Hello,

We build spraying equipment for small farms and sell it through about forty dealers. They ask us for a battery multirotor drone that sprays field crops on plots too wet, steep or small for a tractor. We expect to sell 200 a year. Please design it for us.

It should carry 10 litres of liquid and fly for 13 minutes on a charge, emptying the tank on the way. From 1 m above the crop it should wet a strip at least 4 m wide, with at least 1.5 litres a minute. Farmers must be able to fit their own spray tips to ISO 8169.

Our dealers stock 22.2 V, 16 Ah lithium packs of 200 x 62 x 88 mm and 1.9 kg, with the chargers. Use these, as few as will do, and let the farmer change them without tools.

With a full tank and any one rotor dead, it must still hold its height and land. Landings are rough: allow for 3 g with a full tank. Spray gets everywhere, and the drone is hosed down every evening.

It travels ready to fly, spray gear included, on a trailer deck 2.3 m wide and 2.8 m long, under a cover 0.9 m high. One person lifts it off, so we want 14 kg empty, batteries included.

Most damage will be to an arm that hits a tree or a post. A dealer with hand tools should be able to change one within an hour.

We need to buy it from the factory at about 2,900 US dollars without batteries. At our volume, expensive tooling would never pay for itself.

Kind regards,
Product manager, spraying equipment

**Design reasoning**

## What 10 litres asks of the rotors

The liquid weighs 10 kg. I estimate the drone at 15.4 kg empty with its batteries, so it takes off at 25.4 kg, or 249 N. A bare hover is not enough: it has to climb, hold against gusts and survive a dead rotor. The hardest structural case is a 3 g landing with a full tank, 3 x 249 = 747 N.

## Sixteen rotors on eight arms

Eight larger rotors are the obvious choice. Losing one upsets both level and heading. The simplest cure is to stop its opposite and one opposed pair that turns the other way. With 432 N in all, eight rotors then keep 4/8, or 216 N, which is less than the weight. Only a finer sharing of thrust could save the drone. Sixteen rotors keep 12/16, or 324 N, 1.3 times the weight.

Sixteen 381 mm propellers in one ring, 60 mm apart, would be about 2.6 m across, too wide for the deck. Pairs on one axis would put each lower disc wholly in its partner's wash. So each arm has an upright motor at its tip, on a 1,800 mm circle, and an inverted one 278 mm further in, under the arm. Their discs overlap by 103 mm in plan. The rotors span 2.04 m across the deck, so the arms need no folding joints.

Each rotor gives 27 N at full power. A full hover takes about 3,200 W; at 80% efficiency and 5,200 rpm that is 160 W / 545 rad/s = 0.29 N m a motor. The bought 4114 outrunner is rated at 0.30 N m and peaks at 0.55. The propeller sits directly on the bell, so there is no reducer. Two 4 x 11 x 4 bearings carry the shaft.

## Two packs, one on each side

A full hover takes 3,200 W and an empty one about 1,500 W, so a flight averages some 2,350 W if the tank empties evenly over it. Thirteen minutes use about 510 Wh. One pack holds 355 Wh; two hold 710 Wh and leave over a quarter. Hover draws 144 A, or 72 A a pack. A peak of 16 x 24 = 384 A puts 192 A through each plug, which is rated at 150 A continuously and 250 A for 10 s.

The packs lie in folded trays between the front and rear legs, held by hook-and-loop straps, so they change without touching the tank.

With only a plug for each pack, one left in could start the rotors beside someone's hands. So a red isolating plug under the middle of the hub cuts both packs in one pull. It is a pair of bought loop plugs in a printed grip. Each pack keeps its own two contacts, because a shared pair would carry the whole 384 A peak. The isolating plug goes in last before a flight and comes out first after it.

## An arm that a dealer can replace

Each arm is a 30 x 1 mm tube in 6061-T6. At the outer root clamp, both rotors at full thrust give 27 x (728 + 450) = 31,800 N mm. The section modulus is 639 mm³, so the stress is 50 MPa. I estimate its bending frequencies at 18 and 110 Hz, on either side of the hovering rotors' 69 to 88 Hz; this needs a test.

A carbon tube of 25 x 1.5 would be about as stiff and save some 54 g an arm, 0.4 kg in all. That doesn't bring the mass to 14 kg, and the price aim decides for stock aluminium tube, sawn, slotted and drilled.

Two split clamps, 85 mm apart, hold each root between two 2 mm hub plates. Their bores slope by 3 degrees, so flat plates carry rising arms. A cross bolt stops the tube from turning. Motors sit on laser-cut plates, 4 mm at the tip and 2.5 mm further in, on milled clamps; a spring pin sets each mount's place and aim.

The supply and signal leads run inside the tube and come out only beside their controllers. An acetal sleeve keeps them off the cross bolt, and a soft plug seals the outer end.

## Keeping spray out of the hub

The power board lies between the hub plates. A printed PA12 wall closes the gap, with a foam gasket above and a foam collar round each arm. The board stands on a belly cover with its own gasket, so it comes out downward with eight screws. A 2 mm hole in the cover drains the hub.

The flight controller stands on four silicone balls under a vacuum-formed ASA dome. Both boards still need varnish, with their plug contacts left bare; the model shows none yet. The satellite receiver stands on a mast of phenolic laminate, because a metal one would detune the data radio's aerial beside it.

## Where the liquid goes

On the same legs, a tank on top of the hub would reach 837 mm before its mounts and aerials, leave little under the 0.9 m cover, and put the liquid nearly 0.4 m higher, so that a rough landing tips the drone more easily. The tank therefore sits centrally below the hub, where emptying it doesn't upset the balance. It is rotomoulded in HDPE, 230 x 260 x 250 mm, and takes 11 litres to its lip. Its sump drops into a window of the tray and locates it; a strap holds it down.

A 110 degree fan wets 2 x 1 m x tan 55° = 2.9 m from 1 m up, so one nozzle is too few. End nozzles 2.44 m apart wet 5.3 m between them but barely overlap, so a third goes in the middle. Three tips of 0.6 l/min give 1.8 l/min at 3 bar. That is 9 W of hydraulic power, from a bought 30 W diaphragm pump with a bypass valve. Polyurethane hoses push into their fittings. The boom is 10 x 1 mm tube and carries the liquid itself.

## A frame for rough landings

Two bent hoops of 16 x 2 mm tube form the legs and are clamped under the hub. Skids, side rails and cross bars are 16 x 1.5 mm. Where a tube's end meets another tube, it is coped and welded. I estimate 40 MPa beside the welds in a level 3 g landing, against a yield of 110 MPa there. If one skid also stops a sideways drift at 1.5 g, the estimate is 98 MPa. That is the frame's weak case.

## Processes for 200 a year

Plates and trays are laser cut, and the trays folded. Clamps are milled. The hub wall, radio case, lid, receiver tower and the isolating plug's grip are printed, which needs no mould. Dome and tank need only simple forms. The arm plug, at 1,600 a year, gets a small injection mould.

## Building it and opening it again

The frame is welded first, then takes tray, pump, boom and battery trays. The hub is stacked on its bolts with the nuts a turn loose and clamped to the hoops. Each arm, complete with motors and controllers, slides in and takes its cross bolt; then the nuts are tightened. Boards, masts and dome follow, then tank, hoses, propellers, packs and, last, the isolating plug.

To change an arm, the dealer pulls the isolating plug and both battery plugs, takes off the dome and lowers the belly cover, unplugs the leads, draws the cross bolt, loosens the clamps and pulls the arm out. A motor and its controller are soldered together and changed as one.

## Check against the brief

- Payload of 10 litres: met; the tank takes 11.
- 13 minutes: met by calculation, with over a quarter of the charge left; to be flown.
- 4 m strip from 1 m: 5.3 m by geometry; to be tested in the rotors' wash.
- 1.5 l/min: 1.8 with 3 bar at the tips, but only about 1.6 if the anti-drip valves take 0.7 bar of it, before the losses in hoses and filters; the bypass valve must be set higher to make up for these, and the flow tested.
- Tips to ISO 8169: met; the cap nut's 15.4 mm seat takes their 15 mm flange.
- Dealers' packs, changed without tools: met, with two packs.
- One rotor dead: thrust is met at 1.3 times the weight, but twelve motors then need 0.29 x 16/12 = 0.39 N m each, above their rating, so it must land soon; how long they bear that must be worked out, and control is to be tested.
- 3 g landing: to be tested. The drift case, at 98 of 110 MPa by estimate, first needs a full stress calculation, and thicker hoops if that finds more.
- Spray and washing: to be tested. The motors are open for cooling and have no seals; their shielded bearings must give way to sealed, rustproof ones.
- Deck and cover: met, at 2.04 m by 2.46 m and 0.75 m high, within 2.3 m by 2.8 m and 0.9 m.
- 14 kg empty: missed, at an estimated 15.4 kg, and carbon arms would still leave 15.0 kg. A question to the buyer: may both packs, which need no tools, come out before one person lifts the drone off, at 15.4 - 2 x 1.9 = 11.6 kg?
- Arm changed within an hour: to be tested.
- Price: not costed; parts and labour have yet to be added up against the 2,900 dollars. Aluminium arms, printed small parts and simple forms serve it.

Other points stay open. The motors hover full at 0.29 of their rated 0.30 N m, on an assumed efficiency; if a bench run shows more, they must be a size larger. Each boom tip sags about 20 mm when filled. Whoever puts the isolating plug in still reaches between the rotors, which can start once it is home. That calls for an arming switch outside their reach, which isn't in the model yet. A pack's plug also fits the isolating plug's sockets, where it could put both packs in series, 44 V on controllers made for 25.2 V. Before release these two sockets and their loop plugs need a key of their own.

design.py (build123d, millimetres) builds the pieces and their assembly, and ends with product, the parts list, where each made piece names the folder of its shop programs. Its other words: bodies: what moves as one, the first standing still; joins: how the copies of a body hold; joints: a tree, each at 0 in the pose drawn; holds_by: the pair that keeps a setting, or hand, or load; cables: drawn only; order: each copy with the way it comes from, and how far; show: about six seconds of the product at work; carries: the load of its use; yearly: how many are made in a year; spec: the ratings, loads, sizes and flows of such a product; drives: what moves each axis; tools: tool points with their payload; balances: it walks, flies, swims or balances. Part 1 of 3:

FILE: design.py
"""Sixteen-rotor crop sprayer: eight arms with two rotors each, a 10 litre tank and a wet boom with three nozzles.
x runs along the boom, the nose is toward +y, and the skids stand on z = 0."""
from functools import cache
from math import atan, cos, degrees, pi, radians, sin, sqrt, tan

from build123d import *


UP = (Align.CENTER, Align.CENTER, Align.MIN)
DOWN = (Align.CENTER, Align.CENTER, Align.MAX)
FLIP = Rot(180, 0, 0)
SIDES = (1, -1)

# Standard sizes
M3, M4 = 3, 4
CLEAR = {M3: 3.4, M4: 4.5}  # ISO 273, medium
PITCH = {M3: 0.5, M4: 0.7}
CLINCH_HOLE = {M3: 4.2, M4: 5.4}  # self-clinching nuts
G14, G14_PITCH = 13.16, 1.337  # ISO 228 G1/4
G18, G18_PITCH = 9.73, 0.907  # ISO 228 G1/8
SHEET_T, BEND_R = 1.5, 1.5  # trays and belly cover
PIN_D, PIN_BORE = 3, 1.8  # spring pins, ISO 8752
GASKET_T, SPACER_D, SPACER_H = 3, 6, 2  # foam gaskets, squeezed by a third to the height of their spacers
POWER_D, PHASE_D, SIGNAL_D, BATTERY_D, SERVICE_D, PUMP_LEAD_D, COAX_D = 3, 2.8, 1.6, 6, 2.5, 2, 1.1  # leads

ARMS, FIRST_ARM, DIHEDRAL = 8, 157.5, 3  # the last two arms flank the nose
# An arm bends at 18 Hz and next at 110 Hz, and the rotors hover between, at 69 to 88 Hz; full thrust puts 50 MPa on its root
ARM_D, ARM_WALL, ARM_START, ARM_L = 30, 1, 75, 785  # as stiff as a carbon tube of 25
TIP_X, INNER_X = 903, 625  # rotor axes along the arm; the tips lie on a circle of 1800
SLOT_X, SLOT_L, SLOT_W = INNER_X - 78, 22, 11  # way out for the inner controller's leads
INSERT_D, INSERT_BORE, INSERT_L, INSERT_LIP = 27.7, 24, 22, 1.5
BOLT_SLEEVE_D, BOLT_SLEEVE_BORE, BOLT_SLEEVE_L, BOLT_SLEEVE_HOLE = 6, 3.6, 27, 6.1
PLUG_L, PLUG_LIP, PLUG_WALL, PLUG_GRIP, PLUG_LEAD_Z = 8, 2, 1.5, 0.1, 9.3
DRIVE_LEADS = [(POWER_D, "red"), (POWER_D, "black"), (SIGNAL_D, "white")]
PLUG_LEAD_Y = (0, -4, 3.4)  # where these three pass the end plug
SLOT_LEADS, SLOT_SLOPE = [(0, -1.9), (0, 1.9), (-5, 0)], 40  # and where they pass the slot

# Motor mounts
CLAMP_GAP = 0.5  # each half stops so far short of the tube's axis
MOUNT_W, MOUNT_T, MOUNT_H, MOUNT_BOLT_Y = 45, 8, 18, 18.5
MOUNT_PIN_L, MOUNT_PIN_HOLE = 4, 3.1  # a pin in each mount's first saddle sets its place and aim on the tube
CAP_WALL, CAP_EAR, CAP_BLEND = 3, 7, 4.5
INNER_PLATE_T, TIP_PLATE_T, PLATE_R, PLATE_END, PLATE_BLEND = 2.5, 4, 26, 5, 10
TIP_CLAMPS, INNER_CLAMPS = (-85, -48), (25, -55)  # from the rotor axis
SHAFT_HOLE, LEAD_X, LEAD_NOTCH, PLATE_WINDOW = 10, 17.5, 11, (24, 30)
ESC, TIP_ESC_X, INNER_ESC_X = (18, 32, 7), -23, -39  # speed controller and its places
ESC_CAN_D, ESC_CAN_L, ESC_CAN_Y, ESC_CAN_Z = 8, 16, 19.5, 4.5  # its two input capacitors, within the plate's width

# Outrunner 4114 with a 15 x 5.5 inch propeller
MOTOR_D, MOTOR_H, MOTOR_BASE, MOTOR_DEEP, MOTOR_PCD = 50, 32, 42, 4, 25
STATOR_D, STACK, STATOR_Z, TOWER_D, TOWER_H = 41, 14, 15.5, 16, 26.5
SHAFT_D, BEARING_D, BEARING_W, BEARING_Z = 4, 11, 4, (2.5, 22.5)  # two bearings 694ZZ
PROP_D, PROP_PITCH, HUB_D, HUB_T, PROP_BOLT_X = 381, 140, 22, 4.5, 6
BLADE = [(8, 12, 3.6, 0), (16, 15, 3.6, 0.1), (30, 22, 3.4, 0.55), (55, 33, 3.2, 1), (85, 35, 2.8, 1), (120, 30, 2.2, 1),
         (155, 22, 1.7, 1), (180, 14, 1.2, 1), (PROP_D / 2, 7, 0.9, 1)]  # radius, chord, thickness, share of the pitch angle
PROP_CAP_D, PROP_CAP_T = 20, 2
PROP_ANGLES = (10, 140, 60, 25, 170, 120, 95, 50, 5, 135, 90, 50, 30, 150, 70, 40)  # from the arm, inner rotors first

# Hub
HUB_Z, HUB_GAP, HUB_PLATE_T = 565, 40, 2
HUB_R, LOBE_R, LOBE_W = 132, 177, 53
ROOT_IN, ROOT_OUT, ROOT_W, ROOT_T, ROOT_BOLT_Y, ROOT_MARK = 85, 170, 50, 9, 20, 2
ROOT_MID = (ROOT_IN + ROOT_OUT) / 2
ROOT_RISE = (ROOT_OUT - ROOT_MID) * tan(radians(DIHEDRAL))
ROOT_SHORT, ROOT_TALL = HUB_GAP / 2 - ROOT_RISE, HUB_GAP / 2 + ROOT_RISE
CROSS_BOLT_X = ROOT_MID - (ROOT_MID - ROOT_IN) / cos(radians(DIHEDRAL)) - ARM_START  # from the tube's inner end
FLOOR_Z, DECK_Z = HUB_Z - HUB_GAP / 2, HUB_Z + HUB_GAP / 2 + HUB_PLATE_T  # upper faces of the two plates
BELLY_Z = FLOOR_Z - HUB_PLATE_T
WALL_AF, WALL_T, WALL_FLANGE, WALL_FLANGE_T, WALL_HOLE = 224, 2, 5, 1.5, ARM_D + 2  # the wall that closes the hub
WALL_H = HUB_GAP - SPACER_H
COLLAR, COLLAR_R, COLLAR_BORE = (42, 37), 8, ARM_D - 1
HATCH_AF, COVER_AF, COVER_BOLT_R, COVER_DRAIN = 136, 157, 80, 2  # the power board comes out downward on its cover
COVER_Z = BELLY_Z - SPACER_H  # its upper face
GROMMET_HOLE, GROMMET_BORE, GROMMET_FLANGE, GROMMET_LIP, GROMMET_BARB = 20, 15, 2, 2, 0.7  # every plug passes the bore
SIGNAL_R, LINK_R = 64, 70  # grommets in the top plate, all under the dome
PUMP_LEAD_R, PUMP_LEAD_HOLE, PUMP_LEAD_Y = 102, 16, 1.5
SOCKET_X, SOCKET, SOCKET_BOLT_Y, CONTACT_D, CONTACT_Y = 54, (13, 27), 19, 7, 6.5  # battery sockets in the cover
SOCKET_FLANGE, SOCKET_SHROUD, SOCKET_BACK, BATTERY_PLUG_H = 3, 12, 6, 14
ISOLATOR_X, GRIP_WALL, GRIP_FLOOR, GRIP_H, GRIP_LIP = 10, 2, 3, 13, 4  # the isolating plug's two sockets lie between those of the packs

# Boards
PDB_AF, PDB_T, PDB_HOLE_R, STANDOFF_H = 132, 2, 60, 10
PDB_SOCKET_R, PDB_POLES, PDB_SOCKET_H, PDB_PLUG_R = 45, (4, 9), 17, 59  # an XT30 socket for each drive: plus and minus from the spoke, height with its plug
FC_AF, FC_T, FC_HOLE_R, FC_PLUG_R, FC_PLUG_Y, FC_SERVICE_R = 96, 1.6, 43, 41, 4, 33
BALL_D, BALL_H, BALL_NECK, BALL_WALL = 11, 10, 6, 0.7  # four balls of 0.25 N/mm under 36 g ring at 27 Hz, and pass a fifth of the rotors' shake at most
BOARD_HOLE = 3.2
PDB_Z, FC_Z = COVER_Z + STANDOFF_H, DECK_Z + BALL_H

# Dome, masts and radios
DOME_R, DOME_H, DOME_WALL, DOME_FLANGE_R, DOME_BOLT_R, DOME_EAR_R = 96, 108, 1.5, 105, 108, 7
DOME_DRAFT, DOME_ROOT_R = 4, 2
GASKET_R, GASKET_W = 102.5, 4
GROOVES, GROOVE_R, GROOVE_Z = (267, 273, 112.5), 1.4, 2.3  # the leads from both masts lie on the gasket, each in a groove of the dome's flange
MAST_R, MAST_ARM, RECEIVER_ARM, FOOT_BOLT_Y = 130, 3, 7, 17
FOOT_D, FOOT_T, FOOT_BOSS, FOOT_H, FOOT_FLOOR, FOOT_PIN_Z = 42, 4, 18, 24, 6, 16
MAST_D, MAST_WALL, MAST_L, MAST_PLAY, MAST_LEAD_IN = 10, 1.5, 143, 0.2, 11.4
MAST_PIN_L, MAST_KEY_D = 16, 3  # a pin through the foot and a key in the top end point the compass at the nose
PUCK_D, PUCK_H, PUCK_SOCKET = 56, 12, 8
CASE_W, CASE_H, CASE_FRONT, CASE_BACK, CASE_R, CASE_WALL = 46, 110, 8, 16, 10, 2
CASE_BOSS_X, CASE_BOSS_Z, CASE_BOSS_R, CASE_PILOT = 17, 48, 4, 1.7
CASE_NOTCH_X, CASE_NOTCH_DEEP, NOTCH_W = -10, 6, 3  # a lead is laid into its notch, so that its plug passes no hole
TONGUE_T, TONGUE_H, TONGUE_PLAY, DIPOLE, DIPOLE_Y = 1.2, 2.5, 0.3, (0.3, 10, 79), -6
LAMP, LAMP_DEEP, LAMP_AT, MODEM, MODEM_Z = 18, 5, (-7, -22), (32, 46, 6), 18
TOWER_OD, TOWER_TALL, TOWER_WALL, RECEIVER = 26, 70, 2, (5, 18, 32)
RECEIVER_Z = 26
AERIAL_STUD, AERIAL_H, AERIAL_HEAD_D, AERIAL_HEAD_H = 6, 68, 32, 20

# Landing frame
# Beside the welds, which yield at 110 MPa, a full landing at 3 g gives 40 MPa, and 98 MPa if one skid also stops a drift at 1.5 g
TUBE_D, TUBE_WALL, HOOP_WALL, TUBE_BEND_R = 16, 1.5, 2, 64
SKID_X, SKID_Z, SKID_STRAIGHT, SKID_RISE, SKID_TIP = 235, 18, 215, 40, 30
LEG_Y, SPLAY, COPE = 130, 8.5, 3  # a coped end stops COPE short of the other tube's axis
RAIL_Z, BAR_Y = 204, 95
VENT_D = 3  # under each welded end, so that every tube breathes through the skids
LUG_W, LUG_T, LUG_END = 20, 2.5, 7
SLEEVE_D, SLEEVE_BORE, SLEEVE_L, SLEEVE_Y = 2 * SKID_Z, TUBE_D - 1, 66, 144
CLAMP_W, CLAMP_T, CLAMP_BOLT_Y, CLAMP_H, CLAMP_R = 33, 10, 12, 10, 1.5
HOOP_Z = BELLY_Z - CLAMP_H
HOOP_CLAMP_X = LEG_Y * tan(radians(180 / ARMS))  # under the middle of an arm


def leg_x(z):
    return SKID_X - (z - SKID_Z) * tan(radians(SPLAY))


RAIL_X = leg_x(RAIL_Z)

# Batteries
PACK, PACK_Z, PACK_FLOOR = (62, 200, 88), 435, 45
BAY_L, BAY_W, BAY_BACK_H, BAY_FRONT_H, BAY_EAR_H, BAY_EAR_R, BAY_CLAMP_Z = 200, 68, 77, 48, 26, 5, 64
BAY_WINDOW, BAY_WINDOW_R, BAY_WINDOW_PITCH, BAY_PAD_X = (42, 32), 6, 70, 14
BAY_TAB_W, BAY_TAB_H, END_PAD_L = 40, 24, 36  # padded stops at both ends of a pack
STRAP_T, PACK_STRAP_W, PACK_STRAP_Y = 1.5, 20, 36

# Tank and its tray
TRAY_Z = RAIL_Z + TUBE_D / 2
TRAY_X, TRAY_REAR, TRAY_FRONT, TRAY_DROP, TRAY_SKIRT_Y, TRAY_BOLT_X, TRAY_BOLT_Y = 132, 136, 164, 18, 82, 120, 111
TRAY_WINDOWS = [(x * centre, y, wide, deep) for x in SIDES for centre, y, wide, deep in ((78, -47, 56, 56), (60, 132, 60, 40))]
PAD, PAD_R = (160, 20, 3), 4  # foam strips under the tank and round the packs
PAD_Y = (92, 46, -92)  # the middle one keeps the tank's floor off the pump's screws
BAY_END = PACK[1] / 2 + PAD[2]
GUARD_L, GUARD_T, GUARD_LEG, STRAP_SLOT = 30, 1.5, 5, (8.5, 34)  # edge guards where the tank and its strap bear on the tray
TANK_Z = TRAY_Z + SHEET_T + PAD[2]
TANK_W, TANK_L, TANK_R, TANK_WALL, TANK_SHOULDER, ROOF_RUN, ROOF_PITCH = 230, 260, 30, 3, 170, 77, 33
NECK_UP_SLOPE, NECK_HOLE, NECK_BORE, NECK_FLANGE, NECK_FLANGE_T = 38, 54, 48, 70, 3
NECK_THREAD, NECK_PITCH, NECK_H, NECK_RELIEF, NECK_SPIGOT = 60, 4, 21, 6, NECK_HOLE - 0.2
THREAD_DEPTH = 2.5  # of the neck's thread; the cap is off in under three turns
LID_D, LID_H, LID_TOP, LID_VENT, LID_SEAL_T, LID_SEAL_SQUEEZED = 70, 17, 3, 5, 3, 2.1
SUMP, SUMP_R, SUMP_ROOT_R, SUMP_PLAY = (70, 56, 15), 6, 3, 0.5  # round the outlet; it drops into a window of the tray and locates the tank
OUTLET_Y, OUTLET_HOLE, OUTLET_FLANGE, OUTLET_FLANGE_T, OUTLET_D, OUTLET_H = -46, 20, 32, 3, 20, 12
OUTLET_SPIGOT = OUTLET_HOLE - 0.2
TANK_STRAP_W = 25
SUMP_WINDOW = [size + 2 * (SUMP_PLAY + GUARD_T) for size in SUMP[:2]]
VALVE_L, VALVE_MALE, VALVE_DEEP, VALVE_AF, VALVE_BORE = 39, 7, 7.5, 17, 5.5  # mini ball valve G1/8
VALVE_BALL, VALVE_STEM, VALVE_PLAY, VALVE_NECK, VALVE_H, VALVE_REACH = 10, 5, 0.05, 15.5, 25, 22  # its seats and stem seal are not drawn

# Pump, boom and nozzles
PUMP_AT, PUMP_SQUARE, PUMP_FOOT_H, PUMP_FOOT_T = (-20, 46), 44, 25, 3
PUMP_CAN_D, PUMP_CAN_L, PUMP_CASE_L, PUMP_SKIN, PUMP_HEAD_L = 42, 70, 35, 1.5, 28
PUMP_FEET_X, PUMP_FEET_Y, DAMPER_D, DAMPER_H = (-30, 24), 27, 8, 10
BYPASS_D, BYPASS_L = 16, 10
PUMP_PORT_X = PUMP_CASE_L + PUMP_SKIN + 17
BOOM_D, BOOM_WALL, BOOM_Y, BOOM_DROP, BOOM_CLAMP_X, NOZZLE_X = 10, 1, 146, 14, 112, 1220  # drawn straight; filled, each tip sags about 20
BOOM_Z = TRAY_Z - BOOM_DROP
BLOCK, BLOCK_BOLTS, BLOCK_TAP, PORT_DEEP = (40, 36, 28), [(13, 12), (-13, -12)], 12, 10  # manifold
G14_DRILL, G18_DRILL = 11.8, 8.8
HOSE_D, HOSE_BORE = 8, 5
# Push-in fittings for the hose, compression fittings for the boom: thread, its length, hexagon, its height, body, straight length, elbow height, elbow reach, tube depth, bore
FITTING = {HOSE_D: (G18, 6, 13, 5, 15, 21, 15, 23.5, 18.5, 5.6), BOOM_D: (G14, 7, 16, 5.5, 18, 24, 16.5, 27, 21, 7)}
UNION_NUT_AF, UNION_NUT_L = 17, 11
BOOM_START = BLOCK[0] / 2 + FITTING[BOOM_D][5] - FITTING[BOOM_D][8]
BOOM_L = NOZZLE_X - (FITTING[BOOM_D][7] - FITTING[BOOM_D][8]) - BOOM_START
NIPPLE_H = 5
BODY_D, BODY_L, BODY_THREAD, BODY_PITCH, BODY_NOSE, BODY_RELIEF, BODY_ROOT, BODY_PILOT, BODY_BORE = 22, 34, 18, 1.5, 13, 3, 15.8, 1.5, 10.5
NUT_D, NUT_L, NUT_FLOOR, NUT_HOLE, NUT_SEAT = 24, 17, 2, 12.8, 15.4  # for tips and filters to ISO 8169
TIP_FLANGE, TIP_FLANGE_T, TIP_D, TIP_L, TIP_FLATS, TIP_FLATS_L, FILTER_D, FILTER_T, FILTER_L = 15, 2, 12, 11, 8, 6, 10, 1.5, 35
STRAINER_AT, STRAINER_TILT, STRAINER_REACH, STRAINER_DEPTH = (76, -36, 114), 20, 26, 14


def square(r):
    """Four places on a circle, on its diagonals."""
    return [(r * cos(radians(a)), r * sin(radians(a))) for a in (45, 135, 225, 315)]


def spot(place, x=0, y=0, z=0):
    return tuple(round(v, 4) for v in (place * Pos(x, y, z)).position)


def way(place, x, y, z):
    return tuple(round(v, 6) for v in ((place * Pos(x, y, z)).position - place.position).normalized())


# Places. On an arm, x runs out along the tube; on a rotor, z is its axis and z = 0 the motor's seat.
SPOKES = [Rot(0, 0, FIRST_ARM + 360 / ARMS * k) for k in range(ARMS)]
ARM_AT = [s * Pos(ROOT_MID, 0, HUB_Z) * Rot(0, -DIHEDRAL, 0) * Pos(-ROOT_MID, 0, 0) for s in SPOKES]
INNER_SEAT, OUTER_SEAT = MOUNT_H + INNER_PLATE_T, MOUNT_H + TIP_PLATE_T
SEATS = [INNER_SEAT] * ARMS + [OUTER_SEAT] * ARMS
INNER_AT = [a * Pos(INNER_X, 0, -INNER_SEAT) * FLIP for a in ARM_AT]
TIP_AT = [a * Pos(TIP_X, 0, OUTER_SEAT) for a in ARM_AT]
ROTOR_AT = INNER_AT + TIP_AT
BELL_AT = [r * Rot(0, 0, a) for r, a in zip(ROTOR_AT, PROP_ANGLES)]
PROP_AT = [b * Pos(0, 0, MOTOR_H + HUB_T / 2) * (FLIP if k < ARMS else Location()) for k, b in enumerate(BELL_AT)]
TURN = [(-1) ** (k + k // ARMS) for k in range(2 * ARMS)]  # 1: anticlockwise from above; neighbours and arm mates differ
ESC_AT = [r * Pos(INNER_ESC_X, 0, 0) for r in INNER_AT] + [r * Pos(TIP_ESC_X, 0, -TIP_PLATE_T) * FLIP for r in TIP_AT]
PLATE_AT = [r * Pos(0, 0, MOUNT_H - seat) for r, seat in zip(ROTOR_AT, SEATS)]
MOUNT_AT = [p * Pos(x, 0, -MOUNT_H) for k, p in enumerate(PLATE_AT) for x in (INNER_CLAMPS if k < ARMS else TIP_CLAMPS)]
MOUNT_PINS = [(INNER_X + INNER_CLAMPS[0] - ARM_START, -1), (TIP_X + TIP_CLAMPS[0] - ARM_START, 1)]  # along the tube, and on which side
ROOT_AT = [s * Pos(r, 0, HUB_Z + rise) for r, rise in ((ROOT_IN, -ROOT_RISE), (ROOT_OUT, ROOT_RISE)) for s in SPOKES]
ROOT_BOLTS = [s * Pos(r, y * ROOT_BOLT_Y, 0) for s in SPOKES for r in (ROOT_IN, ROOT_OUT) for y in SIDES]
CROSS_BOLTS = [s * Pos(ROOT_IN, 0, 0) for s in SPOKES]
HALVES = [Location(), Rot(0, 0, 180)]  # right, left
SOCKET_AT = [h * Pos(x, 0, COVER_Z - SHEET_T) for x in (SOCKET_X, ISOLATOR_X) for h in HALVES]  # for the packs, then for the isolating plug
SOCKET_BOLTS = [h * Pos(x, y * SOCKET_BOLT_Y, 0) for x in (SOCKET_X, ISOLATOR_X) for h in HALVES for y in SIDES]
FOOT_BOLTS = [SPOKES[k] * Pos(MAST_R, y * FOOT_BOLT_Y, 0) for k in (MAST_ARM, RECEIVER_ARM) for y in SIDES]
COVER_BOLTS = [Rot(0, 0, 360 / ARMS * k) * Pos(COVER_BOLT_R, 0, 0) for k in range(ARMS)]
PUMP_GROMMET = Pos(0, PUMP_LEAD_R, 0)
COLLAR_AT = [Pos(0, 0, HUB_Z - (ROOT_MID - WALL_AF / 2) * tan(radians(DIHEDRAL))) * s * Location(Plane.YZ.offset(WALL_AF / 2)) for s in SPOKES]
DOME_BOLTS = [Pos(x, y, 0) for x, y in square(DOME_BOLT_R)]
GROMMETS = [s * Pos(SIGNAL_R, 0, 0) for s in SPOKES] + [Pos(0, -LINK_R, 0)]
FOOT_AT, TOWER_AT = (SPOKES[k] * Pos(MAST_R, 0, DECK_Z) for k in (MAST_ARM, RECEIVER_ARM))
MAST_AT = Pos(FOOT_AT.position)
MAST_PIN = SPOKES[MAST_ARM] * Location((0, 0, FOOT_PIN_Z - FOOT_FLOOR), (0, 90, 0))  # from the mast's lower end
PUCK_AT = MAST_AT * Pos(0, 0, FOOT_FLOOR + MAST_L)
CASE_AT = MAST_AT * Pos(0, 0, FOOT_H + CASE_H / 2)
CASE_BOSSES = [(x * CASE_BOSS_X, z * CASE_BOSS_Z) for x in SIDES for z in SIDES]
HOOP_CLAMPS = [Pos(x * HOOP_CLAMP_X, y * LEG_Y, HOOP_Z) for x in SIDES for y in SIDES]
HOOP_BOLTS = [Pos(*spot(c, y=y * CLAMP_BOLT_Y)[:2], 0) for c in HOOP_CLAMPS for y in SIDES]
LEG_AT = [h * Pos(leg_x(PACK_Z), 0, PACK_Z) * Rot(0, -SPLAY, 0) for h in HALVES]
BAY_AT = [leg * Pos(-CLAMP_H, 0, -PACK_FLOOR) for leg in LEG_AT]  # the inside corner of a battery tray
PACK_TOP = PAD[2] + PACK[2]
BAY_PADS = [*[Location((x, 0, 0), (0, 0, 90)) for x in (BAY_PAD_X, BAY_W - BAY_PAD_X)],
            *[Location((x, 0, z), (0, turn, 90)) for x, z, turn in ((0, BAY_CLAMP_Z, 90), (BAY_W, BAY_FRONT_H - PAD[1] / 2, -90))]]
END_PADS = [Location((BAY_W / 2, y * BAY_END, BAY_TAB_H - PAD[1] / 2), (90 * y, 0, 0)) for y in SIDES]
BAY_CLAMPS = [b * Pos(CLAMP_H, y * LEG_Y, BAY_CLAMP_Z) * Rot(0, -90, 0) for b in BAY_AT for y in SIDES]
BOOM_CLAMPS = [Pos(x * BOOM_CLAMP_X, BOOM_Y, BOOM_Z) for x in SIDES]
TRAY_BOLTS = [h * Pos(x * TRAY_BOLT_X, TRAY_BOLT_Y, 0) for h in HALVES for x in SIDES]
SKID_AT = [Pos(x * SKID_X, 0, SKID_Z) for x in SIDES]
SKID_ENDS = [Pos(0, SKID_STRAIGHT, TUBE_BEND_R) * Rot(SKID_RISE, 0, 0) * Pos(0, SKID_TIP, -TUBE_BEND_R) * Rot(-90, 0, 0),  # the raised toe
             Pos(0, -SKID_STRAIGHT, 0) * Rot(90, 0, 0)]
TANK_AT = Pos(0, 0, TANK_Z)
NECK_PLACE = Pos(0, TANK_R - TANK_L / 2, TANK_SHOULDER) * Rot(ROOF_PITCH, 0, 0) * Pos(0, NECK_UP_SLOPE, TANK_R)
NECK_AT = TANK_AT * NECK_PLACE
OUTLET_AT = TANK_AT * Pos(0, OUTLET_Y, -SUMP[2]) * FLIP
VALVE_AT = Location(Plane(spot(OUTLET_AT, z=OUTLET_H + VALVE_L / 2 - VALVE_MALE), x_dir=(0, 0, -1), z_dir=(0, -1, 0)))  # the handle faces the tail
GUARD_AT = [*[Pos(0, 0, TRAY_Z) * h * Pos(TANK_W / 2 - GUARD_T, 0, 0) * Rot(0, 0, 90) for h in HALVES],  # the tray lies toward +y of each
            *[Pos(0, OUTLET_Y, TRAY_Z) * h * edge for h in HALVES
              for edge in (Pos(SUMP_WINDOW[0] / 2, 0, 0) * Rot(0, 0, -90), *[Pos(x * (GUARD_L + 1) / 2, SUMP_WINDOW[1] / 2, 0) for x in SIDES])]]
PUMP = Pos(*PUMP_AT, TRAY_Z - DAMPER_H - PUMP_FOOT_H)
PUMP_FEET = [(x, y * PUMP_FEET_Y) for x in PUMP_FEET_X for y in SIDES]
BLOCK_AT = Pos(0, BOOM_Y, TRAY_Z)
BOOM_AT = [Pos(0, BOOM_Y, BOOM_Z) * h for h in HALVES]
NOZZLE_AT = [b * Pos(NOZZLE_X, 0, -FITTING[BOOM_D][6]) for b in BOOM_AT] + [BLOCK_AT * Pos(0, 0, -BLOCK[2] - NIPPLE_H)]
TIP_SEAT = -BODY_L - BODY_NOSE - FILTER_T
STRAINER = Pos(*STRAINER_AT) * Rot(0, -STRAINER_TILT, 0)
DRAIN_AT = VALVE_AT * Location((VALVE_L / 2, 0, 0), (0, 90, 0))
HOSE_ELBOWS = [PUMP * Pos(PUMP_PORT_X, -PUMP_SQUARE / 2, 0) * Rot(90, 0, 0),  # pump inlet
               PUMP * Pos(PUMP_PORT_X, PUMP_SQUARE / 2, 0) * Rot(-90, 0, 0) * Rot(0, 0, 165),  # pump outlet
               BLOCK_AT * Pos(0, -BLOCK[1] / 2, -BOOM_DROP) * Rot(90, 0, 0) * Rot(0, 0, 180)]  # manifold


# Standard parts

@cache
def make_cap_screw(d, length):
    """ISO 4762."""
    head, key = {M3: (5.5, 2.5), M4: (7, 3)}[d]
    with BuildPart() as screw:
        Cylinder(head / 2, d, align=UP)
        Cylinder(d / 2, length, align=DOWN)
        with BuildSketch(Plane.XY.offset(d)):
            RegularPolygon(key / 2, 6, major_radius=False)
        extrude(amount=-0.55 * d, mode=Mode.SUBTRACT)
    return screw.part


@cache
def make_button_screw(d, length):
    """ISO 7380."""
    head, high, key = {M3: (5.7, 1.65, 2), M4: (7.6, 2.2, 2.5)}[d]
    with BuildPart() as screw:
        with BuildSketch(Plane.XZ):
            Polygon((0, -length), (d / 2, -length), (d / 2, 0), (head / 2, 0), (head / 2, 0.25 * high), (0.65 * key, high), (0, high), align=None)
        revolve(axis=Axis.Z)
        with BuildSketch(Plane.XY.offset(high)):
            RegularPolygon(key / 2, 6, major_radius=False)
        extrude(amount=-0.6 * high, mode=Mode.SUBTRACT)
    return screw.part


@cache
def make_lock_nut(d):
    """ISO 10511."""
    flats, hexagon, high = {M3: (5.5, 2.4, 4), M4: (7, 3.2, 5)}[d]
    with BuildPart() as nut:
        with BuildSketch():
            RegularPolygon(flats / 2, 6, major_radius=False)
        extrude(amount=hexagon)
        Cylinder(0.45 * flats, high, align=UP)
        Hole(d / 2)
    return nut.part


@cache
def make_clinch_nut(d):
    body, high = {M3: (6.3, 1.5), M4: (7.9, 2)}[d]
    with BuildPart() as nut:
        Cylinder(body / 2, high, align=UP)
        Cylinder(CLINCH_HOLE[d] / 2, 0.9, align=DOWN)
        Hole(d / 2)
    return nut.part


@cache
def make_spring_pin(length):
    """ISO 8752, as driven in; drawn without its slot"""
    return ring(PIN_D, PIN_BORE, length)


@cache
def make_lid_screw():
    """Pan head tapping screw 2.2 x 6.5."""
    with BuildPart() as screw:
        with BuildSketch(Plane.XZ):
            Polygon((0, -6.5), (0.2, -6.5), (1.1, -4.7), (1.1, 0), (2.1, 0), (2.1, 1), (1.4, 1.8), (0, 1.8), align=None)
        revolve(axis=Axis.Z)
        with BuildSketch(Plane.XY.offset(1.8)):
            Rectangle(2.2, 0.5)
            Rectangle(0.5, 2.2)
        extrude(amount=-1, mode=Mode.SUBTRACT)
    return screw.part


@cache
def make_standoff():
    with BuildPart() as standoff:
        with BuildSketch():
            RegularPolygon(2.75, 6, major_radius=False, rotation=30)
            Circle(M3 / 2, mode=Mode.SUBTRACT)
        extrude(amount=STANDOFF_H)
    return standoff.part


@cache
def make_damper():
    with BuildPart() as damper:
        Cylinder(DAMPER_D / 2, DAMPER_H, align=UP)
        with Locations((0, 0, 0), (0, 0, DAMPER_H)):
            Cylinder(M3 / 2, 9, mode=Mode.SUBTRACT)
    return damper.part


@cache
def make_damping_ball():
    """Hollow silicone, with a barbed neck at each end for the top plate and the board."""
    neck, bore, shoulder = BALL_NECK / 2, BALL_NECK / 2 - 1, BALL_NECK / 2 + 1.2
    with BuildPart() as ball:
        with BuildSketch(Plane.XZ):
            with BuildLine():
                for z, thick, out in ((0, HUB_PLATE_T, -1), (BALL_H, FC_T, 1)):
                    barb = z + out * thick
                    Polyline((shoulder, z), (neck, z), (neck, barb), (neck + GROMMET_BARB, barb), (neck - 0.4, barb + 2 * out), (bore, barb + 2 * out),
                             (bore, z - out * BALL_WALL), (shoulder - 0.4, z - out * BALL_WALL))
                ThreePointArc((shoulder, 0), (BALL_D / 2, BALL_H / 2), (shoulder, BALL_H))
                ThreePointArc((shoulder - 0.4, BALL_WALL), (BALL_D / 2 - BALL_WALL, BALL_H / 2), (shoulder - 0.4, BALL_H - BALL_WALL))
            make_face()
        revolve(axis=Axis.Z)
    return ball.part


def grommet(hole, bore, places):
    """A flange above the plate, a barb with its lead-in below, and bores for the leads."""
    seat, under = hole / 2, -HUB_PLATE_T
    with BuildPart() as part:
        with BuildSketch(Plane.XZ):
            Polygon((0, GROMMET_LIP), (seat + GROMMET_FLANGE - 0.5, GROMMET_LIP), (seat + GROMMET_FLANGE, 0), (seat, 0), (seat, under), (seat + GROMMET_BARB, under),
                    (seat - 0.5, under - GROMMET_LIP), (0, under - GROMMET_LIP), align=None)
        revolve(axis=Axis.Z)
        with Locations(*places):
            Hole(bore / 2)
    return part.part


@cache
def make_grommet():
    return grommet(GROMMET_HOLE, GROMMET_BORE, [(0, 0)])


@cache
def make_pump_grommet():
    """Slit, and put round the leads once their plug is through the plate. The slit is drawn shut"""
    return grommet(PUMP_LEAD_HOLE, PUMP_LEAD_D, [(x * PUMP_LEAD_Y, 0) for x in SIDES])


@cache
def make_spacer():
    return ring(SPACER_D, BOARD_HOLE, SPACER_H)


def ring(outer, inner, high):
    with BuildPart() as part:
        with BuildSketch():
            Circle(outer / 2)
            Circle(inner / 2, mode=Mode.SUBTRACT)
        extrude(amount=high)
    return part.part


# Arms

def cross_bolt_hole(part, d):
    """The upright bolt through a tube that rises by the dihedral."""
    with BuildPart() as drilled:
        add(part)
        with Locations(Location((CROSS_BOLT_X, 0, 0), (0, DIHEDRAL, 0))):
            Cylinder(d / 2, 2 * ARM_D, mode=Mode.SUBTRACT)
    return drilled.part


@cache
def make_arm_tube():
    with BuildPart() as tube:
        with BuildSketch(Plane.YZ):
            Circle(ARM_D / 2)
            Circle(ARM_D / 2 - ARM_WALL, mode=Mode.SUBTRACT)
        extrude(amount=ARM_L)
        with BuildSketch(), Locations((SLOT_X - ARM_START, 0)):
            SlotOverall(SLOT_L, SLOT_W)
        extrude(amount=-ARM_D, mode=Mode.SUBTRACT)
        with Locations(*[(x, 0, side * ARM_D / 2) for x, side in MOUNT_PINS]):
            Cylinder(MOUNT_PIN_HOLE / 2, 4 * ARM_WALL, mode=Mode.SUBTRACT)
    return cross_bolt_hole(tube.part, CLEAR[M3])


@cache
def make_root_insert():
    """Bonded in: backs the tube's wall at the clamp, carries the bolt's sleeve and keeps the tube's edge off the leads."""
    with BuildPart() as insert:
        with BuildSketch():
            Polygon((-INSERT_LIP, INSERT_BORE / 2), (INSERT_L, INSERT_BORE / 2), (INSERT_L, INSERT_D / 2 - 0.5), (INSERT_L - 0.5, INSERT_D / 2),
                    (0, INSERT_D / 2), (0, ARM_D / 2), (-INSERT_LIP, ARM_D / 2), align=None)
        revolve(axis=Axis.X)
    return cross_bolt_hole(insert.part, BOLT_SLEEVE_HOLE)


@cache
def make_bolt_sleeve():
    """Lies across the insert, shut in by the tube, so that no lead can touch the cross bolt or get into its way."""
    return ring(BOLT_SLEEVE_D, BOLT_SLEEVE_BORE, BOLT_SLEEVE_L)


@cache
def make_arm_plug():
    """A soft plug in the tube's outer end that seals round each of the tip controller's leads. They go in from the side, by a knife cut that is drawn shut"""
    spigot = ARM_D / 2 - ARM_WALL + PLUG_GRIP
    with BuildPart() as plug:
        with BuildSketch(Plane.XZ) as section:
            Polygon((0, 0), (0, PLUG_LIP), (ARM_D / 2 - 0.5, PLUG_LIP), (ARM_D / 2, PLUG_LIP - 0.5), (ARM_D / 2, 0), (spigot, 0), (spigot, -3),
                    (spigot - 0.4, -PLUG_L), (spigot - PLUG_WALL + 0.2, -PLUG_L), (spigot - PLUG_WALL, 0), align=None)
            fillet(section.vertices().sort_by_distance((spigot - PLUG_WALL, 0, 0))[0], 0.6)
        revolve(axis=Axis.Z)
        for y, (d, _) in zip(PLUG_LEAD_Y, DRIVE_LEADS):
            with Locations((-PLUG_LEAD_Z, y)):
                Hole(d / 2)
    return plug.part


@cache
def make_arm_grommet():
    """An oval membrane grommet as it lies in the tube's wall, pierced by the inner controller's leads."""
    wall = ARM_D / 2 - ARM_WALL
    with BuildPart() as lips:
        with BuildSketch(Plane.YZ):
            Circle(ARM_D / 2 + 1)
            Circle(wall - 1, mode=Mode.SUBTRACT)
        extrude(amount=SLOT_L, both=True)
        with BuildSketch():
            SlotOverall(SLOT_L + 2, SLOT_W + 2)
            SlotOverall(SLOT_L - 2, SLOT_W - 2, mode=Mode.SUBTRACT)
        extrude(amount=-ARM_D, mode=Mode.INTERSECT)
    with BuildPart() as skin:
        with BuildSketch(Plane.YZ):
            Circle(ARM_D / 2)
            Circle(wall, mode=Mode.SUBTRACT)
        extrude(amount=SLOT_L, both=True)
        with BuildSketch():
            SlotOverall(SLOT_L, SLOT_W)
        extrude(amount=-ARM_D, mode=Mode.INTERSECT)
        for (x, y), (d, _) in zip(SLOT_LEADS, DRIVE_LEADS):
            with Locations(Location((x, y, -wall), (0, 90 + SLOT_SLOPE, 0))):
                Cylinder(d / 2, SLOT_W, mode=Mode.SUBTRACT)
        add(lips.part)
        add(make_arm_tube().moved(Pos(ARM_START - SLOT_X, 0, 0)), mode=Mode.SUBTRACT)
    return skin.part


def clamp_half(bore, width, thick, high, bolt_y, hole, corner=1, slope=0, mark=0):
    """Half a split clamp above a tube along x, with a screw on each side."""
    with BuildPart() as half:
        with BuildSketch(Plane.YZ) as outline, Locations((0, CLAMP_GAP)):
            Rectangle(width, high - CLAMP_GAP, align=(Align.CENTER, Align.MIN))
            fillet(outline.vertices().group_by(Axis.Y)[-1], corner)
            if mark:
                chamfer(outline.vertices().group_by(Axis.Y)[0].sort_by(Axis.X)[-1], mark)
        extrude(amount=thick / 2, both=True)
        Cylinder(bore / 2, 2 * thick, rotation=(0, 90 - slope, 0), mode=Mode.SUBTRACT)
        with Locations((0, bolt_y), (0, -bolt_y)):
            Hole(hole / 2)
    return half.part


def root_half(high):
    """The seat slopes with the arm. One corner is bevelled: seen from above, every bevel points anticlockwise."""
    with BuildPart() as half:
        add(clamp_half(ARM_D, ROOT_W, ROOT_T, high, ROOT_BOLT_Y, CLEAR[M4], slope=DIHEDRAL, mark=ROOT_MARK))
        Hole(CLEAR[M3] / 2)  # cross bolt
    return half.part


@cache
def make_short_root_clamp():
    return root_half(ROOT_SHORT)


@cache
def make_tall_root_clamp():
    return root_half(ROOT_TALL)


@cache
def make_mount_saddle():
    with BuildPart() as saddle:
        add(clamp_half(ARM_D, MOUNT_W, MOUNT_T, MOUNT_H, MOUNT_BOLT_Y, CLEAR[M3]))
        Hole(PIN_D / 2)
    return saddle.part


@cache
def make_mount_cap():
    with BuildPart() as cap:
        with BuildSketch(Plane.YZ) as outline:
            Circle(ARM_D / 2 + CAP_WALL)
            RectangleRounded(MOUNT_W, 2 * CAP_EAR, 1)
            Circle(ARM_D / 2, mode=Mode.SUBTRACT)
            Rectangle(2 * MOUNT_W, 2 * CLAMP_GAP, mode=Mode.SUBTRACT)
            split(bisect_by=Plane.XZ, keep=Keep.BOTTOM)
            fillet([v for v in outline.vertices() if abs(v.Y - CAP_EAR) < 0.01 and abs(v.X) < MOUNT_BOLT_Y], CAP_BLEND)
        extrude(amount=MOUNT_T / 2, both=True)
        with Locations((0, MOUNT_BOLT_Y), (0, -MOUNT_BOLT_Y)):
            Hole(M3 / 2)
    return cap.part


def motor_plate(clamps, thick, notched):
    with BuildPart() as plate:
        with BuildSketch() as outline:
            Circle(PLATE_R)
            with Locations((min(clamps) - PLATE_END, 0)):
                RectangleRounded(max(*clamps, 0) - min(clamps) + 2 * PLATE_END, MOUNT_W + 2, 4, align=(Align.MIN, Align.CENTER))
            fillet([v for v in outline.vertices() if abs(Vector(v).length - PLATE_R) < 0.01 and abs(v.Y) > 1], PLATE_BLEND)
            Circle(SHAFT_HOLE / 2, mode=Mode.SUBTRACT)
            with Locations(*square(MOTOR_PCD / 2), *[(x, y * MOUNT_BOLT_Y) for x in clamps for y in SIDES]):
                Circle(CLEAR[M3] / 2, mode=Mode.SUBTRACT)
            if notched:
                with Locations((PLATE_R, 0)):
                    RectangleRounded(2 * (PLATE_R - LEAD_X) + 7, LEAD_NOTCH, 3, mode=Mode.SUBTRACT)
                fillet(outline.vertices().group_by(Axis.X)[-1], 1.5)
                with Locations((sum(clamps) / 2, 0)):
                    RectangleRounded(*PLATE_WINDOW, 6, mode=Mode.SUBTRACT)
        extrude(amount=thick)
    return plate.part


@cache
def make_tip_plate():
    return motor_plate(TIP_CLAMPS, TIP_PLATE_T, True)


@cache
def make_inner_plate():
    return motor_plate(INNER_CLAMPS, INNER_PLATE_T, False)


@cache
def make_speed_controller():
    """Potted on a heat spreader: supply and signal enter at -x, the three phases leave at +x.
    An input capacitor is bedded in each flank, so that the switching ripple stays out of the long supply leads."""
    with BuildPart() as controller:
        with BuildSketch():
            RectangleRounded(ESC[0], ESC[1], 2)
        extrude(amount=ESC[2])
        Box(ESC_CAN_L - 2, 2 * ESC_CAN_Y, ESC_CAN_Z, align=UP)
        with Locations(*[(0, y * ESC_CAN_Y, ESC_CAN_Z) for y in SIDES]):
            Cylinder(ESC_CAN_D / 2, ESC_CAN_L, rotation=(0, 90, 0))
        with BuildSketch(Plane.XY.offset(ESC[2])), GridLocations(1, 4, 1, 7):
            Rectangle(ESC[0] - 4, 1.6)
        extrude(amount=-1, mode=Mode.SUBTRACT)
    return controller.part


# Rotors

@cache
def make_motor_base():
    with BuildPart() as base:
        with BuildSketch():
            Circle(MOTOR_BASE / 2)
            with PolarLocations(MOTOR_BASE / 2, 4):
                Circle(7, mode=Mode.SUBTRACT)  # air and leads pass between the four arms
            with Locations(*square(MOTOR_PCD / 2)):
                Circle(M3 / 2, mode=Mode.SUBTRACT)
        extrude(amount=MOTOR_DEEP)
        Cylinder(TOWER_D / 2, TOWER_H, align=UP)
        Hole(BEARING_D / 2 - 1)
        Cylinder(BEARING_D / 2, BEARING_Z[0] + BEARING_W, align=UP, mode=Mode.SUBTRACT)
        with Locations((0, 0, BEARING_Z[1])):
            Cylinder(BEARING_D / 2, BEARING_W, align=UP, mode=Mode.SUBTRACT)
    return base.part


@cache
def make_motor_bearing():
    return ring(BEARING_D, SHAFT_D, BEARING_W)


@cache
def make_motor_stator():
    """Twelve wound teeth."""
    with BuildPart() as stator, Locations((0, 0, STATOR_Z)):
        Cylinder(STATOR_D / 2, STACK)
        Cylinder(STATOR_D / 2 - 1.5, STACK + 6)
        Hole(TOWER_D / 2)
        with PolarLocations(0.42 * STATOR_D, 12, 15):
            Box(0.3 * STATOR_D, 1.6, MOTOR_H, mode=Mode.SUBTRACT)
    return stator.part


@cache
def make_motor_bell():
    """Steel ring with fourteen magnets, spoked top, propeller seat, and the shaft with its circlip."""
    rim, roof, magnets = MOTOR_DEEP + 0.5, MOTOR_H - 3, STATOR_D / 2 + 0.3
    with BuildPart() as bell:
        with BuildSketch(Plane.XZ):
            Polygon((0, 0.5), (SHAFT_D / 2 - 0.02, 0.5), (SHAFT_D / 2 - 0.02, BEARING_Z[0] - 0.7), (3.5, BEARING_Z[0] - 0.7), (3.5, BEARING_Z[0] - 0.05),
                    (SHAFT_D / 2 - 0.02, BEARING_Z[0] - 0.05), (SHAFT_D / 2 - 0.02, TOWER_H + 0.05), (3, TOWER_H + 0.05), (3, TOWER_H + 0.6),
                    (MOTOR_D / 2 - 1.7, TOWER_H + 0.6), (MOTOR_D / 2 - 1.7, rim), (MOTOR_D / 2, rim), (MOTOR_D / 2, roof - 1), (MOTOR_D / 2 - 1, roof),
                    (HUB_D / 2 + 1, roof), (HUB_D / 2 - 1, MOTOR_H), (SHAFT_D / 2 - 0.02, MOTOR_H), (SHAFT_D / 2 - 0.02, MOTOR_H + 6), (0, MOTOR_H + 6), align=None)
        revolve(axis=Axis.Z)
        with BuildSketch(Plane.XY.offset(STATOR_Z)), PolarLocations(magnets, 14):
            Rectangle(MOTOR_D / 2 - 1.5 - magnets, 7, align=(Align.MIN, Align.CENTER))
        extrude(amount=STACK / 2, both=True)
        with BuildSketch(Plane.XY.offset(roof)), PolarLocations(17, 6, 30):
            SlotOverall(11, 7.5, rotation=90)
        extrude(amount=-2.5, mode=Mode.SUBTRACT)
        with Locations((PROP_BOLT_X, 0, MOTOR_H), (-PROP_BOLT_X, 0, MOTOR_H)):
            Hole(M3 / 2, 4.2)
    return bell.part


def propeller(turn):
    """Two twisted blades that lift toward +z; turn is 1 for anticlockwise."""
    def aerofoil(r, chord, thick, share):
        angle = share * degrees(atan(PROP_PITCH / (2 * pi * r)))
        place = Pos(r, 0, 0) * Rot(turn * angle, 0, 0)
        point = lambda u, v: (place * Pos(0, turn * u * chord, v * thick)).position
        back = [point(-0.55, -0.2), point(-0.2, 0.35), point(0.15, 0.55), point(0.38, 0.35), point(0.45, -0.1)]
        face = [back[-1], point(0.3, -0.45), point(-0.1, -0.4), point(-0.55, -0.4)]
        return Wire([Edge.make_spline(back), Edge.make_spline(face), Edge.make_line(face[-1], back[0])])

    blade = Solid.make_loft([aerofoil(*row) for row in BLADE], ruled=True)
    with BuildPart() as prop:
        Cylinder(HUB_D / 2, HUB_T)
        with PolarLocations(0, 2):
            add(blade)
        Hole(SHAFT_D / 2)
        with Locations((PROP_BOLT_X, 0), (-PROP_BOLT_X, 0)):
            Hole(1.6)
    return prop.part


@cache
def make_propeller_ccw():
    return propeller(1)


@cache
def make_propeller_cw():
    return propeller(-1)


@cache
def make_propeller_cap():
    with BuildPart() as cap:
        with BuildSketch():
            Circle(PROP_CAP_D / 2)
            Circle(CLEAR[M4] / 2, mode=Mode.SUBTRACT)
            with Locations((PROP_BOLT_X, 0), (-PROP_BOLT_X, 0)):
                Circle(CLEAR[M3] / 2, mode=Mode.SUBTRACT)
        extrude(amount=PROP_CAP_T)
    return cap.part


# Hub

def hub_outline():
    """A disc with a lobe under each arm, and the holes of the root clamps."""
    with BuildSketch() as outline:
        Circle(HUB_R)
        with PolarLocations(LOBE_R / 2, ARMS, FIRST_ARM):
            RectangleRounded(LOBE_R, LOBE_W, 5)
        fillet([v for v in outline.vertices() if abs(Vector(v).length - HUB_R) < 0.01], 25)
        with Locations(*ROOT_BOLTS):
            Circle(CLEAR[M4] / 2, mode=Mode.SUBTRACT)
        with Locations(*CROSS_BOLTS):
            Circle(CLEAR[M3] / 2, mode=Mode.SUBTRACT)
    return outline.sketch


def rounded_octagon(across, corner=6):
    with BuildSketch() as outline:
        RegularPolygon(across / 2, ARMS, major_radius=False)
        fillet(outline.vertices(), corner)
    return outline.sketch


def wall_ring(outside, inside):
    """A band between two distances from the hub wall's outer face."""
    with BuildSketch() as band:
        add(rounded_octagon(WALL_AF - 2 * outside, 12 - outside))
        add(rounded_octagon(WALL_AF - 2 * inside, 12 - inside), mode=Mode.SUBTRACT)
    return band.sketch


@cache
def make_bottom_plate():
    with BuildPart() as plate:
        with BuildSketch():
            add(hub_outline())
            add(rounded_octagon(HATCH_AF), mode=Mode.SUBTRACT)
            with Locations(PUMP_GROMMET):
                Circle(PUMP_LEAD_HOLE / 2, mode=Mode.SUBTRACT)
            with Locations(*HOOP_BOLTS):
                Circle(CLINCH_HOLE[M4] / 2, mode=Mode.SUBTRACT)
            with Locations(*COVER_BOLTS):
                Circle(CLINCH_HOLE[M3] / 2, mode=Mode.SUBTRACT)
        extrude(amount=HUB_PLATE_T)
    return plate.part


@cache
def make_hub_wall():
    """Closes the hub against spray and washing: bedded in silicone on the bottom plate, with a gasket under the top plate and a collar round each arm."""
    with BuildPart() as wall:
        extrude(wall_ring(0, WALL_T), amount=WALL_H)
        for z in (0, WALL_H - WALL_FLANGE_T):
            with BuildSketch(Plane.XY.offset(z)):
                add(wall_ring(0, WALL_FLANGE))
            extrude(amount=WALL_FLANGE_T)
        with Locations(*[Pos(0, 0, -FLOOR_Z) * c for c in COLLAR_AT]):
            Cylinder(WALL_HOLE / 2, 4 * WALL_T, mode=Mode.SUBTRACT)
    return wall.part


@cache
def make_wall_gasket():
    with BuildPart() as gasket:
        extrude(wall_ring(0, WALL_FLANGE), amount=GASKET_T)
    return gasket.part


@cache
def make_arm_collar():
    with BuildPart() as collar:
        with BuildSketch():
            RectangleRounded(*COLLAR, COLLAR_R)
            Circle(COLLAR_BORE / 2, mode=Mode.SUBTRACT)
        extrude(amount=GASKET_T)
    return collar.part


@cache
def make_belly_cover():
    """Carries the power board and the sockets of the packs and the isolating plug, which are soldered together on the bench. The small hole lets the hub breathe and drain."""
    with BuildPart() as cover:
        with BuildSketch():
            add(rounded_octagon(COVER_AF))
            with Locations(((SOCKET_X + ISOLATOR_X) / 2, 0)):
                Circle(COVER_DRAIN / 2, mode=Mode.SUBTRACT)
            with Locations(*COVER_BOLTS, *square(PDB_HOLE_R)):
                Circle(CLEAR[M3] / 2, mode=Mode.SUBTRACT)
            with Locations(*[(side * x, 0) for x in (SOCKET_X, ISOLATOR_X) for side in SIDES]):
                RectangleRounded(SOCKET[0] + 0.6, SOCKET[1] + 0.6, 2, mode=Mode.SUBTRACT)
            with Locations(*SOCKET_BOLTS):
                Circle(CLINCH_HOLE[M3] / 2, mode=Mode.SUBTRACT)
        extrude(amount=SHEET_T)
    return cover.part


@cache
def make_cover_gasket():
    """Its holes keep the spacers captive."""
    with BuildPart() as gasket:
        with BuildSketch():
            add(rounded_octagon(COVER_AF))
            add(rounded_octagon(HATCH_AF), mode=Mode.SUBTRACT)
            with Locations(*COVER_BOLTS):
                Circle(SPACER_D / 2, mode=Mode.SUBTRACT)
        extrude(amount=GASKET_T)
    return gasket.part


@cache
def make_top_plate():
    with BuildPart() as plate:
        with BuildSketch():
            add(hub_outline())
            with Locations(*GROMMETS):
                Circle(GROMMET_HOLE / 2, mode=Mode.SUBTRACT)
            with Locations(*square(FC_HOLE_R)):
                Circle(BALL_NECK / 2, mode=Mode.SUBTRACT)
            with Locations(*DOME_BOLTS, *FOOT_BOLTS):
                Circle(CLINCH_HOLE[M3] / 2, mode=Mode.SUBTRACT)
        extrude(amount=HUB_PLATE_T)
    return plate.part


def board(across, thick, hole_r, hole):
    """An octagon with a side toward each arm."""
    with BuildPart() as part:
        with BuildSketch():
            RegularPolygon(across / 2, ARMS, major_radius=False)
            with Locations(*square(hole_r)):
                Circle(hole / 2, mode=Mode.SUBTRACT)
        extrude(amount=thick)
    return part.part


@cache
def make_power_board():
    return board(PDB_AF, PDB_T, PDB_HOLE_R, BOARD_HOLE)


@cache
def make_flight_controller():
    return board(FC_AF, FC_T, FC_HOLE_R, BALL_NECK)


@cache
def make_battery_socket():
    with BuildPart() as socket:
        with BuildSketch():
            RectangleRounded(SOCKET[0] + 4, 2 * SOCKET_BOLT_Y + 8, 4)
            with Locations((0, SOCKET_BOLT_Y), (0, -SOCKET_BOLT_Y)):
                Circle(CLEAR[M3] / 2, mode=Mode.SUBTRACT)
        extrude(amount=-SOCKET_FLANGE)
        with BuildSketch(Plane.XY.offset(SOCKET_BACK)):
            RectangleRounded(*SOCKET, 2)
        extrude(amount=-SOCKET_BACK - SOCKET_SHROUD)
        with Locations((0, 0, -SOCKET_SHROUD)):
            Box(SOCKET[0] - 2, SOCKET[1] - 2, SOCKET_SHROUD - 2, align=UP, mode=Mode.SUBTRACT)
        with Locations((0, CONTACT_Y, -2), (0, -CONTACT_Y, -2)):
            Cylinder(CONTACT_D / 2, 8, align=DOWN)
    return socket.part

@cache
def make_battery_plug():
    with BuildPart() as plug:
        with BuildSketch():
            RectangleRounded(*SOCKET, 2)
        extrude(amount=-BATTERY_PLUG_H)
        Box(SOCKET[0] - 2, SOCKET[1] - 2, SOCKET_SHROUD - 2.5, align=UP)
        with Locations((0, CONTACT_Y, 1), (0, -CONTACT_Y, 1)):
            Cylinder(CONTACT_D / 2, SOCKET_SHROUD, align=UP, mode=Mode.SUBTRACT)
    return plug.part


@cache
def make_isolator_grip():
    """Holds both loop plugs, so that one pull cuts both packs. Its lips toward the nose and the tail keep the fingers from slipping off."""
    wide, deep = 2 * ISOLATOR_X + SOCKET[0] + 2 * GRIP_WALL, SOCKET[1] + 2 * GRIP_WALL
    with BuildPart() as grip:
        with BuildSketch():
            RectangleRounded(wide, deep, 4)
        extrude(amount=GRIP_H)
        with BuildSketch():
            RectangleRounded(wide, deep + 2 * GRIP_LIP, 4)
        extrude(amount=GRIP_FLOOR)
        with BuildSketch(Plane.XY.offset(GRIP_FLOOR)), Locations((ISOLATOR_X, 0), (-ISOLATOR_X, 0)):
            RectangleRounded(SOCKET[0] + 0.3, SOCKET[1] + 0.3, 2)
        extrude(amount=GRIP_H, mode=Mode.SUBTRACT)
    return grip.part


def dome_solid(skin, reach):
    """The dome's former, grown by skin, on a base of radius reach: a drafted skirt under a spherical crown."""
    draft, crown = radians(DOME_DRAFT), DOME_R + skin
    knee = (crown * cos(draft), DOME_H - DOME_R + crown * sin(draft))
    with BuildPart() as dome:
        with BuildSketch(Plane.XZ) as section:
            with BuildLine():
                RadiusArc((0, DOME_H + skin), knee, crown)
                Polyline(knee, (knee[0] + (knee[1] - skin) * tan(draft), skin), (reach, skin), (reach, -5), (0, -5), (0, DOME_H + skin))
            make_face()
            fillet([v for v in section.vertices() if abs(v.Y - skin) < 0.01 and v.X < reach - 1], DOME_ROOT_R + DOME_WALL - skin)
        revolve(axis=Axis.Z)
        for angle in GROOVES:
            with BuildSketch(Plane.YZ.rotated((0, 0, angle)).offset(DOME_R - 2)) as groove:
                Trapezoid(2 * (GROOVE_R + skin + 0.3), GROOVE_Z + GROOVE_R + skin, 84, align=(Align.CENTER, Align.MIN))
                fillet(groove.vertices().group_by(Axis.Y)[-1], GROOVE_R + skin - 0.2)
            extrude(amount=reach - DOME_R + 1)
    return dome.part


def dome_rim():
    with BuildSketch() as rim:
        Circle(DOME_FLANGE_R)
        with Locations(*DOME_BOLTS):
            Circle(DOME_EAR_R)
        fillet([v for v in rim.vertices() if abs(Vector(v).length - DOME_FLANGE_R) < 0.01 and abs(v.Y) > 1], 6)
        with Locations(*DOME_BOLTS):
            Circle(CLEAR[M3] / 2, mode=Mode.SUBTRACT)
    return rim.sketch


@cache
def make_dome():
    with BuildPart() as dome:
        add(dome_solid(DOME_WALL, HUB_R))
        add(dome_solid(0, HUB_R), mode=Mode.SUBTRACT)
        extrude(dome_rim(), amount=2 * DOME_H, mode=Mode.INTERSECT)
    return dome.part


@cache
def make_dome_gasket():
    return ring(2 * GASKET_R + GASKET_W, 2 * GASKET_R - GASKET_W, GASKET_T)


@cache
def make_mast_foot():
    with BuildPart() as foot:
        with BuildSketch(Plane.XZ):
            Polygon((0, 0), (FOOT_D / 2, 0), (FOOT_D / 2, FOOT_T), (FOOT_BOSS / 2 + 2, FOOT_T), (FOOT_BOSS / 2, FOOT_T + 2), (FOOT_BOSS / 2, FOOT_H - 0.5),
                    (FOOT_BOSS / 2 - 0.5, FOOT_H), (0, FOOT_H), align=None)
        revolve(axis=Axis.Z)
        with Locations((0, 0, FOOT_H)):
            CounterSinkHole((MAST_D + MAST_PLAY) / 2, MAST_LEAD_IN / 2, FOOT_H - FOOT_FLOOR, 118)
        with Locations((0, FOOT_BOLT_Y), (0, -FOOT_BOLT_Y)):
            Hole(CLEAR[M3] / 2)
        with Locations((0, 0, FOOT_PIN_Z)):
            Cylinder(PIN_D / 2, FOOT_D, rotation=(0, 90, 0), mode=Mode.SUBTRACT)
    return foot.part


@cache
def make_mast():
    """Of laminate, so that it doesn't detune the data radio's aerial."""
    with BuildPart() as mast:
        add(ring(MAST_D, MAST_D - 2 * MAST_WALL, MAST_L))
        with Locations(MAST_PIN):
            Cylinder(PIN_D / 2, 2 * MAST_D, mode=Mode.SUBTRACT)
        with Locations((0, 0, MAST_L)):
            Cylinder(MAST_KEY_D / 2, 2 * MAST_D, rotation=(0, 90, 0), mode=Mode.SUBTRACT)
    return mast.part


@cache
def make_satellite_receiver():
    socket = (MAST_D + MAST_PLAY) / 2
    with BuildPart() as puck:
        with BuildSketch(Plane.XZ):
            with BuildLine():
                Polyline((0, 0), (socket, 0), (socket, -PUCK_SOCKET), (socket + 1.5, -PUCK_SOCKET), (socket + 2, 0), (PUCK_D / 2 - 5, 1), (PUCK_D / 2, 4), (PUCK_D / 2, 7))
                Spline((PUCK_D / 2, 7), (PUCK_D / 2 - 10, PUCK_H), tangents=((-0.3, 1), (-1, 0)))
                Polyline((PUCK_D / 2 - 10, PUCK_H), (0, PUCK_H), (0, 0))
            make_face()
        revolve(axis=Axis.Z)
        Cylinder(MAST_KEY_D / 2 - 0.05, MAST_D + 1, rotation=(0, 90, 0))  # key across the socket's floor
    return puck.part


def case_hollow(inset=0):
    """The inside of the radio case, between its four screw bosses."""
    wall = CASE_WALL + inset
    with BuildSketch() as hollow:
        RectangleRounded(CASE_W - 2 * wall, CASE_H - 2 * wall, CASE_R - wall)
        with Locations(*CASE_BOSSES):
            Circle(CASE_BOSS_R + inset, mode=Mode.SUBTRACT)
    return hollow.sketch


@cache
def make_radio_case():
    """Open to the rear; the mast runs through a closed column on its front wall. The lead's notch in the floor is also the drain."""
    with BuildPart() as case:
        with BuildSketch(Plane.XZ.offset(-CASE_FRONT)):
            RectangleRounded(CASE_W, CASE_H, CASE_R)
        extrude(amount=CASE_FRONT + CASE_BACK)
        fillet(case.faces().sort_by(Axis.Y)[-1].edges(), 2.5)
        with BuildSketch(Plane.XZ.offset(CASE_BACK)):
            add(case_hollow())
        extrude(amount=CASE_WALL - CASE_FRONT - CASE_BACK, mode=Mode.SUBTRACT)
        Box(MAST_D + 2 * CASE_WALL, MAST_D + 2 * CASE_WALL, CASE_H - 1)
        Hole(MAST_D / 2 + MAST_PLAY)
        with BuildSketch(Plane.XZ.offset(CASE_BACK)), Locations(*CASE_BOSSES):
            Circle(CASE_PILOT / 2)
        extrude(amount=-7, mode=Mode.SUBTRACT)
        with BuildSketch(Plane.XY.offset(-CASE_H / 2)), Locations((CASE_NOTCH_X, -CASE_BACK)):
            SlotOverall(2 * CASE_NOTCH_DEEP, NOTCH_W, rotation=90)
        extrude(amount=CASE_WALL + 0.5, mode=Mode.SUBTRACT)
    return case.part


@cache
def make_radio_lid():
    """A tongue all round reaches into the case and sheds what gets into the seam."""
    with BuildPart() as lid:
        with BuildSketch():
            RectangleRounded(CASE_W, CASE_H, CASE_R)
            with Locations(*CASE_BOSSES):
                Circle(1.25, mode=Mode.SUBTRACT)
            with Locations(LAMP_AT):
                RectangleRounded(LAMP + 0.5, LAMP + 0.5, 2, mode=Mode.SUBTRACT)
        extrude(amount=CASE_WALL)
        chamfer(lid.faces().sort_by(Axis.Z)[-1].outer_wire().edges(), 0.6)
        with BuildSketch():
            add(case_hollow(TONGUE_PLAY))
            add(case_hollow(TONGUE_PLAY + TONGUE_T), mode=Mode.SUBTRACT)
        extrude(amount=-TONGUE_H)
    return lid.part


@cache
def make_status_lamp():
    with BuildPart() as lamp:
        Box(LAMP + 4, LAMP + 4, LAMP_DEEP, align=DOWN)
        with BuildSketch():
            RectangleRounded(LAMP, LAMP, 2)
        extrude(amount=CASE_WALL + 1)
    return lamp.part


@cache
def make_data_radio():
    with BuildPart() as radio:
        Box(MODEM[0], MODEM[1], 1.6, align=DOWN)
        Box(MODEM[0] - 6, MODEM[1] - 10, MODEM[2], align=DOWN)  # shielding can
    return radio.part


@cache
def make_data_aerial():
    """A half-wave dipole on self-adhesive film, inside the case's side wall."""
    with BuildPart() as aerial:
        Box(*DIPOLE, align=(Align.MAX, Align.CENTER, Align.CENTER))
        Box(1.5, 4, 6, align=(Align.MAX, Align.CENTER, Align.CENTER))  # feed point
    return aerial.part
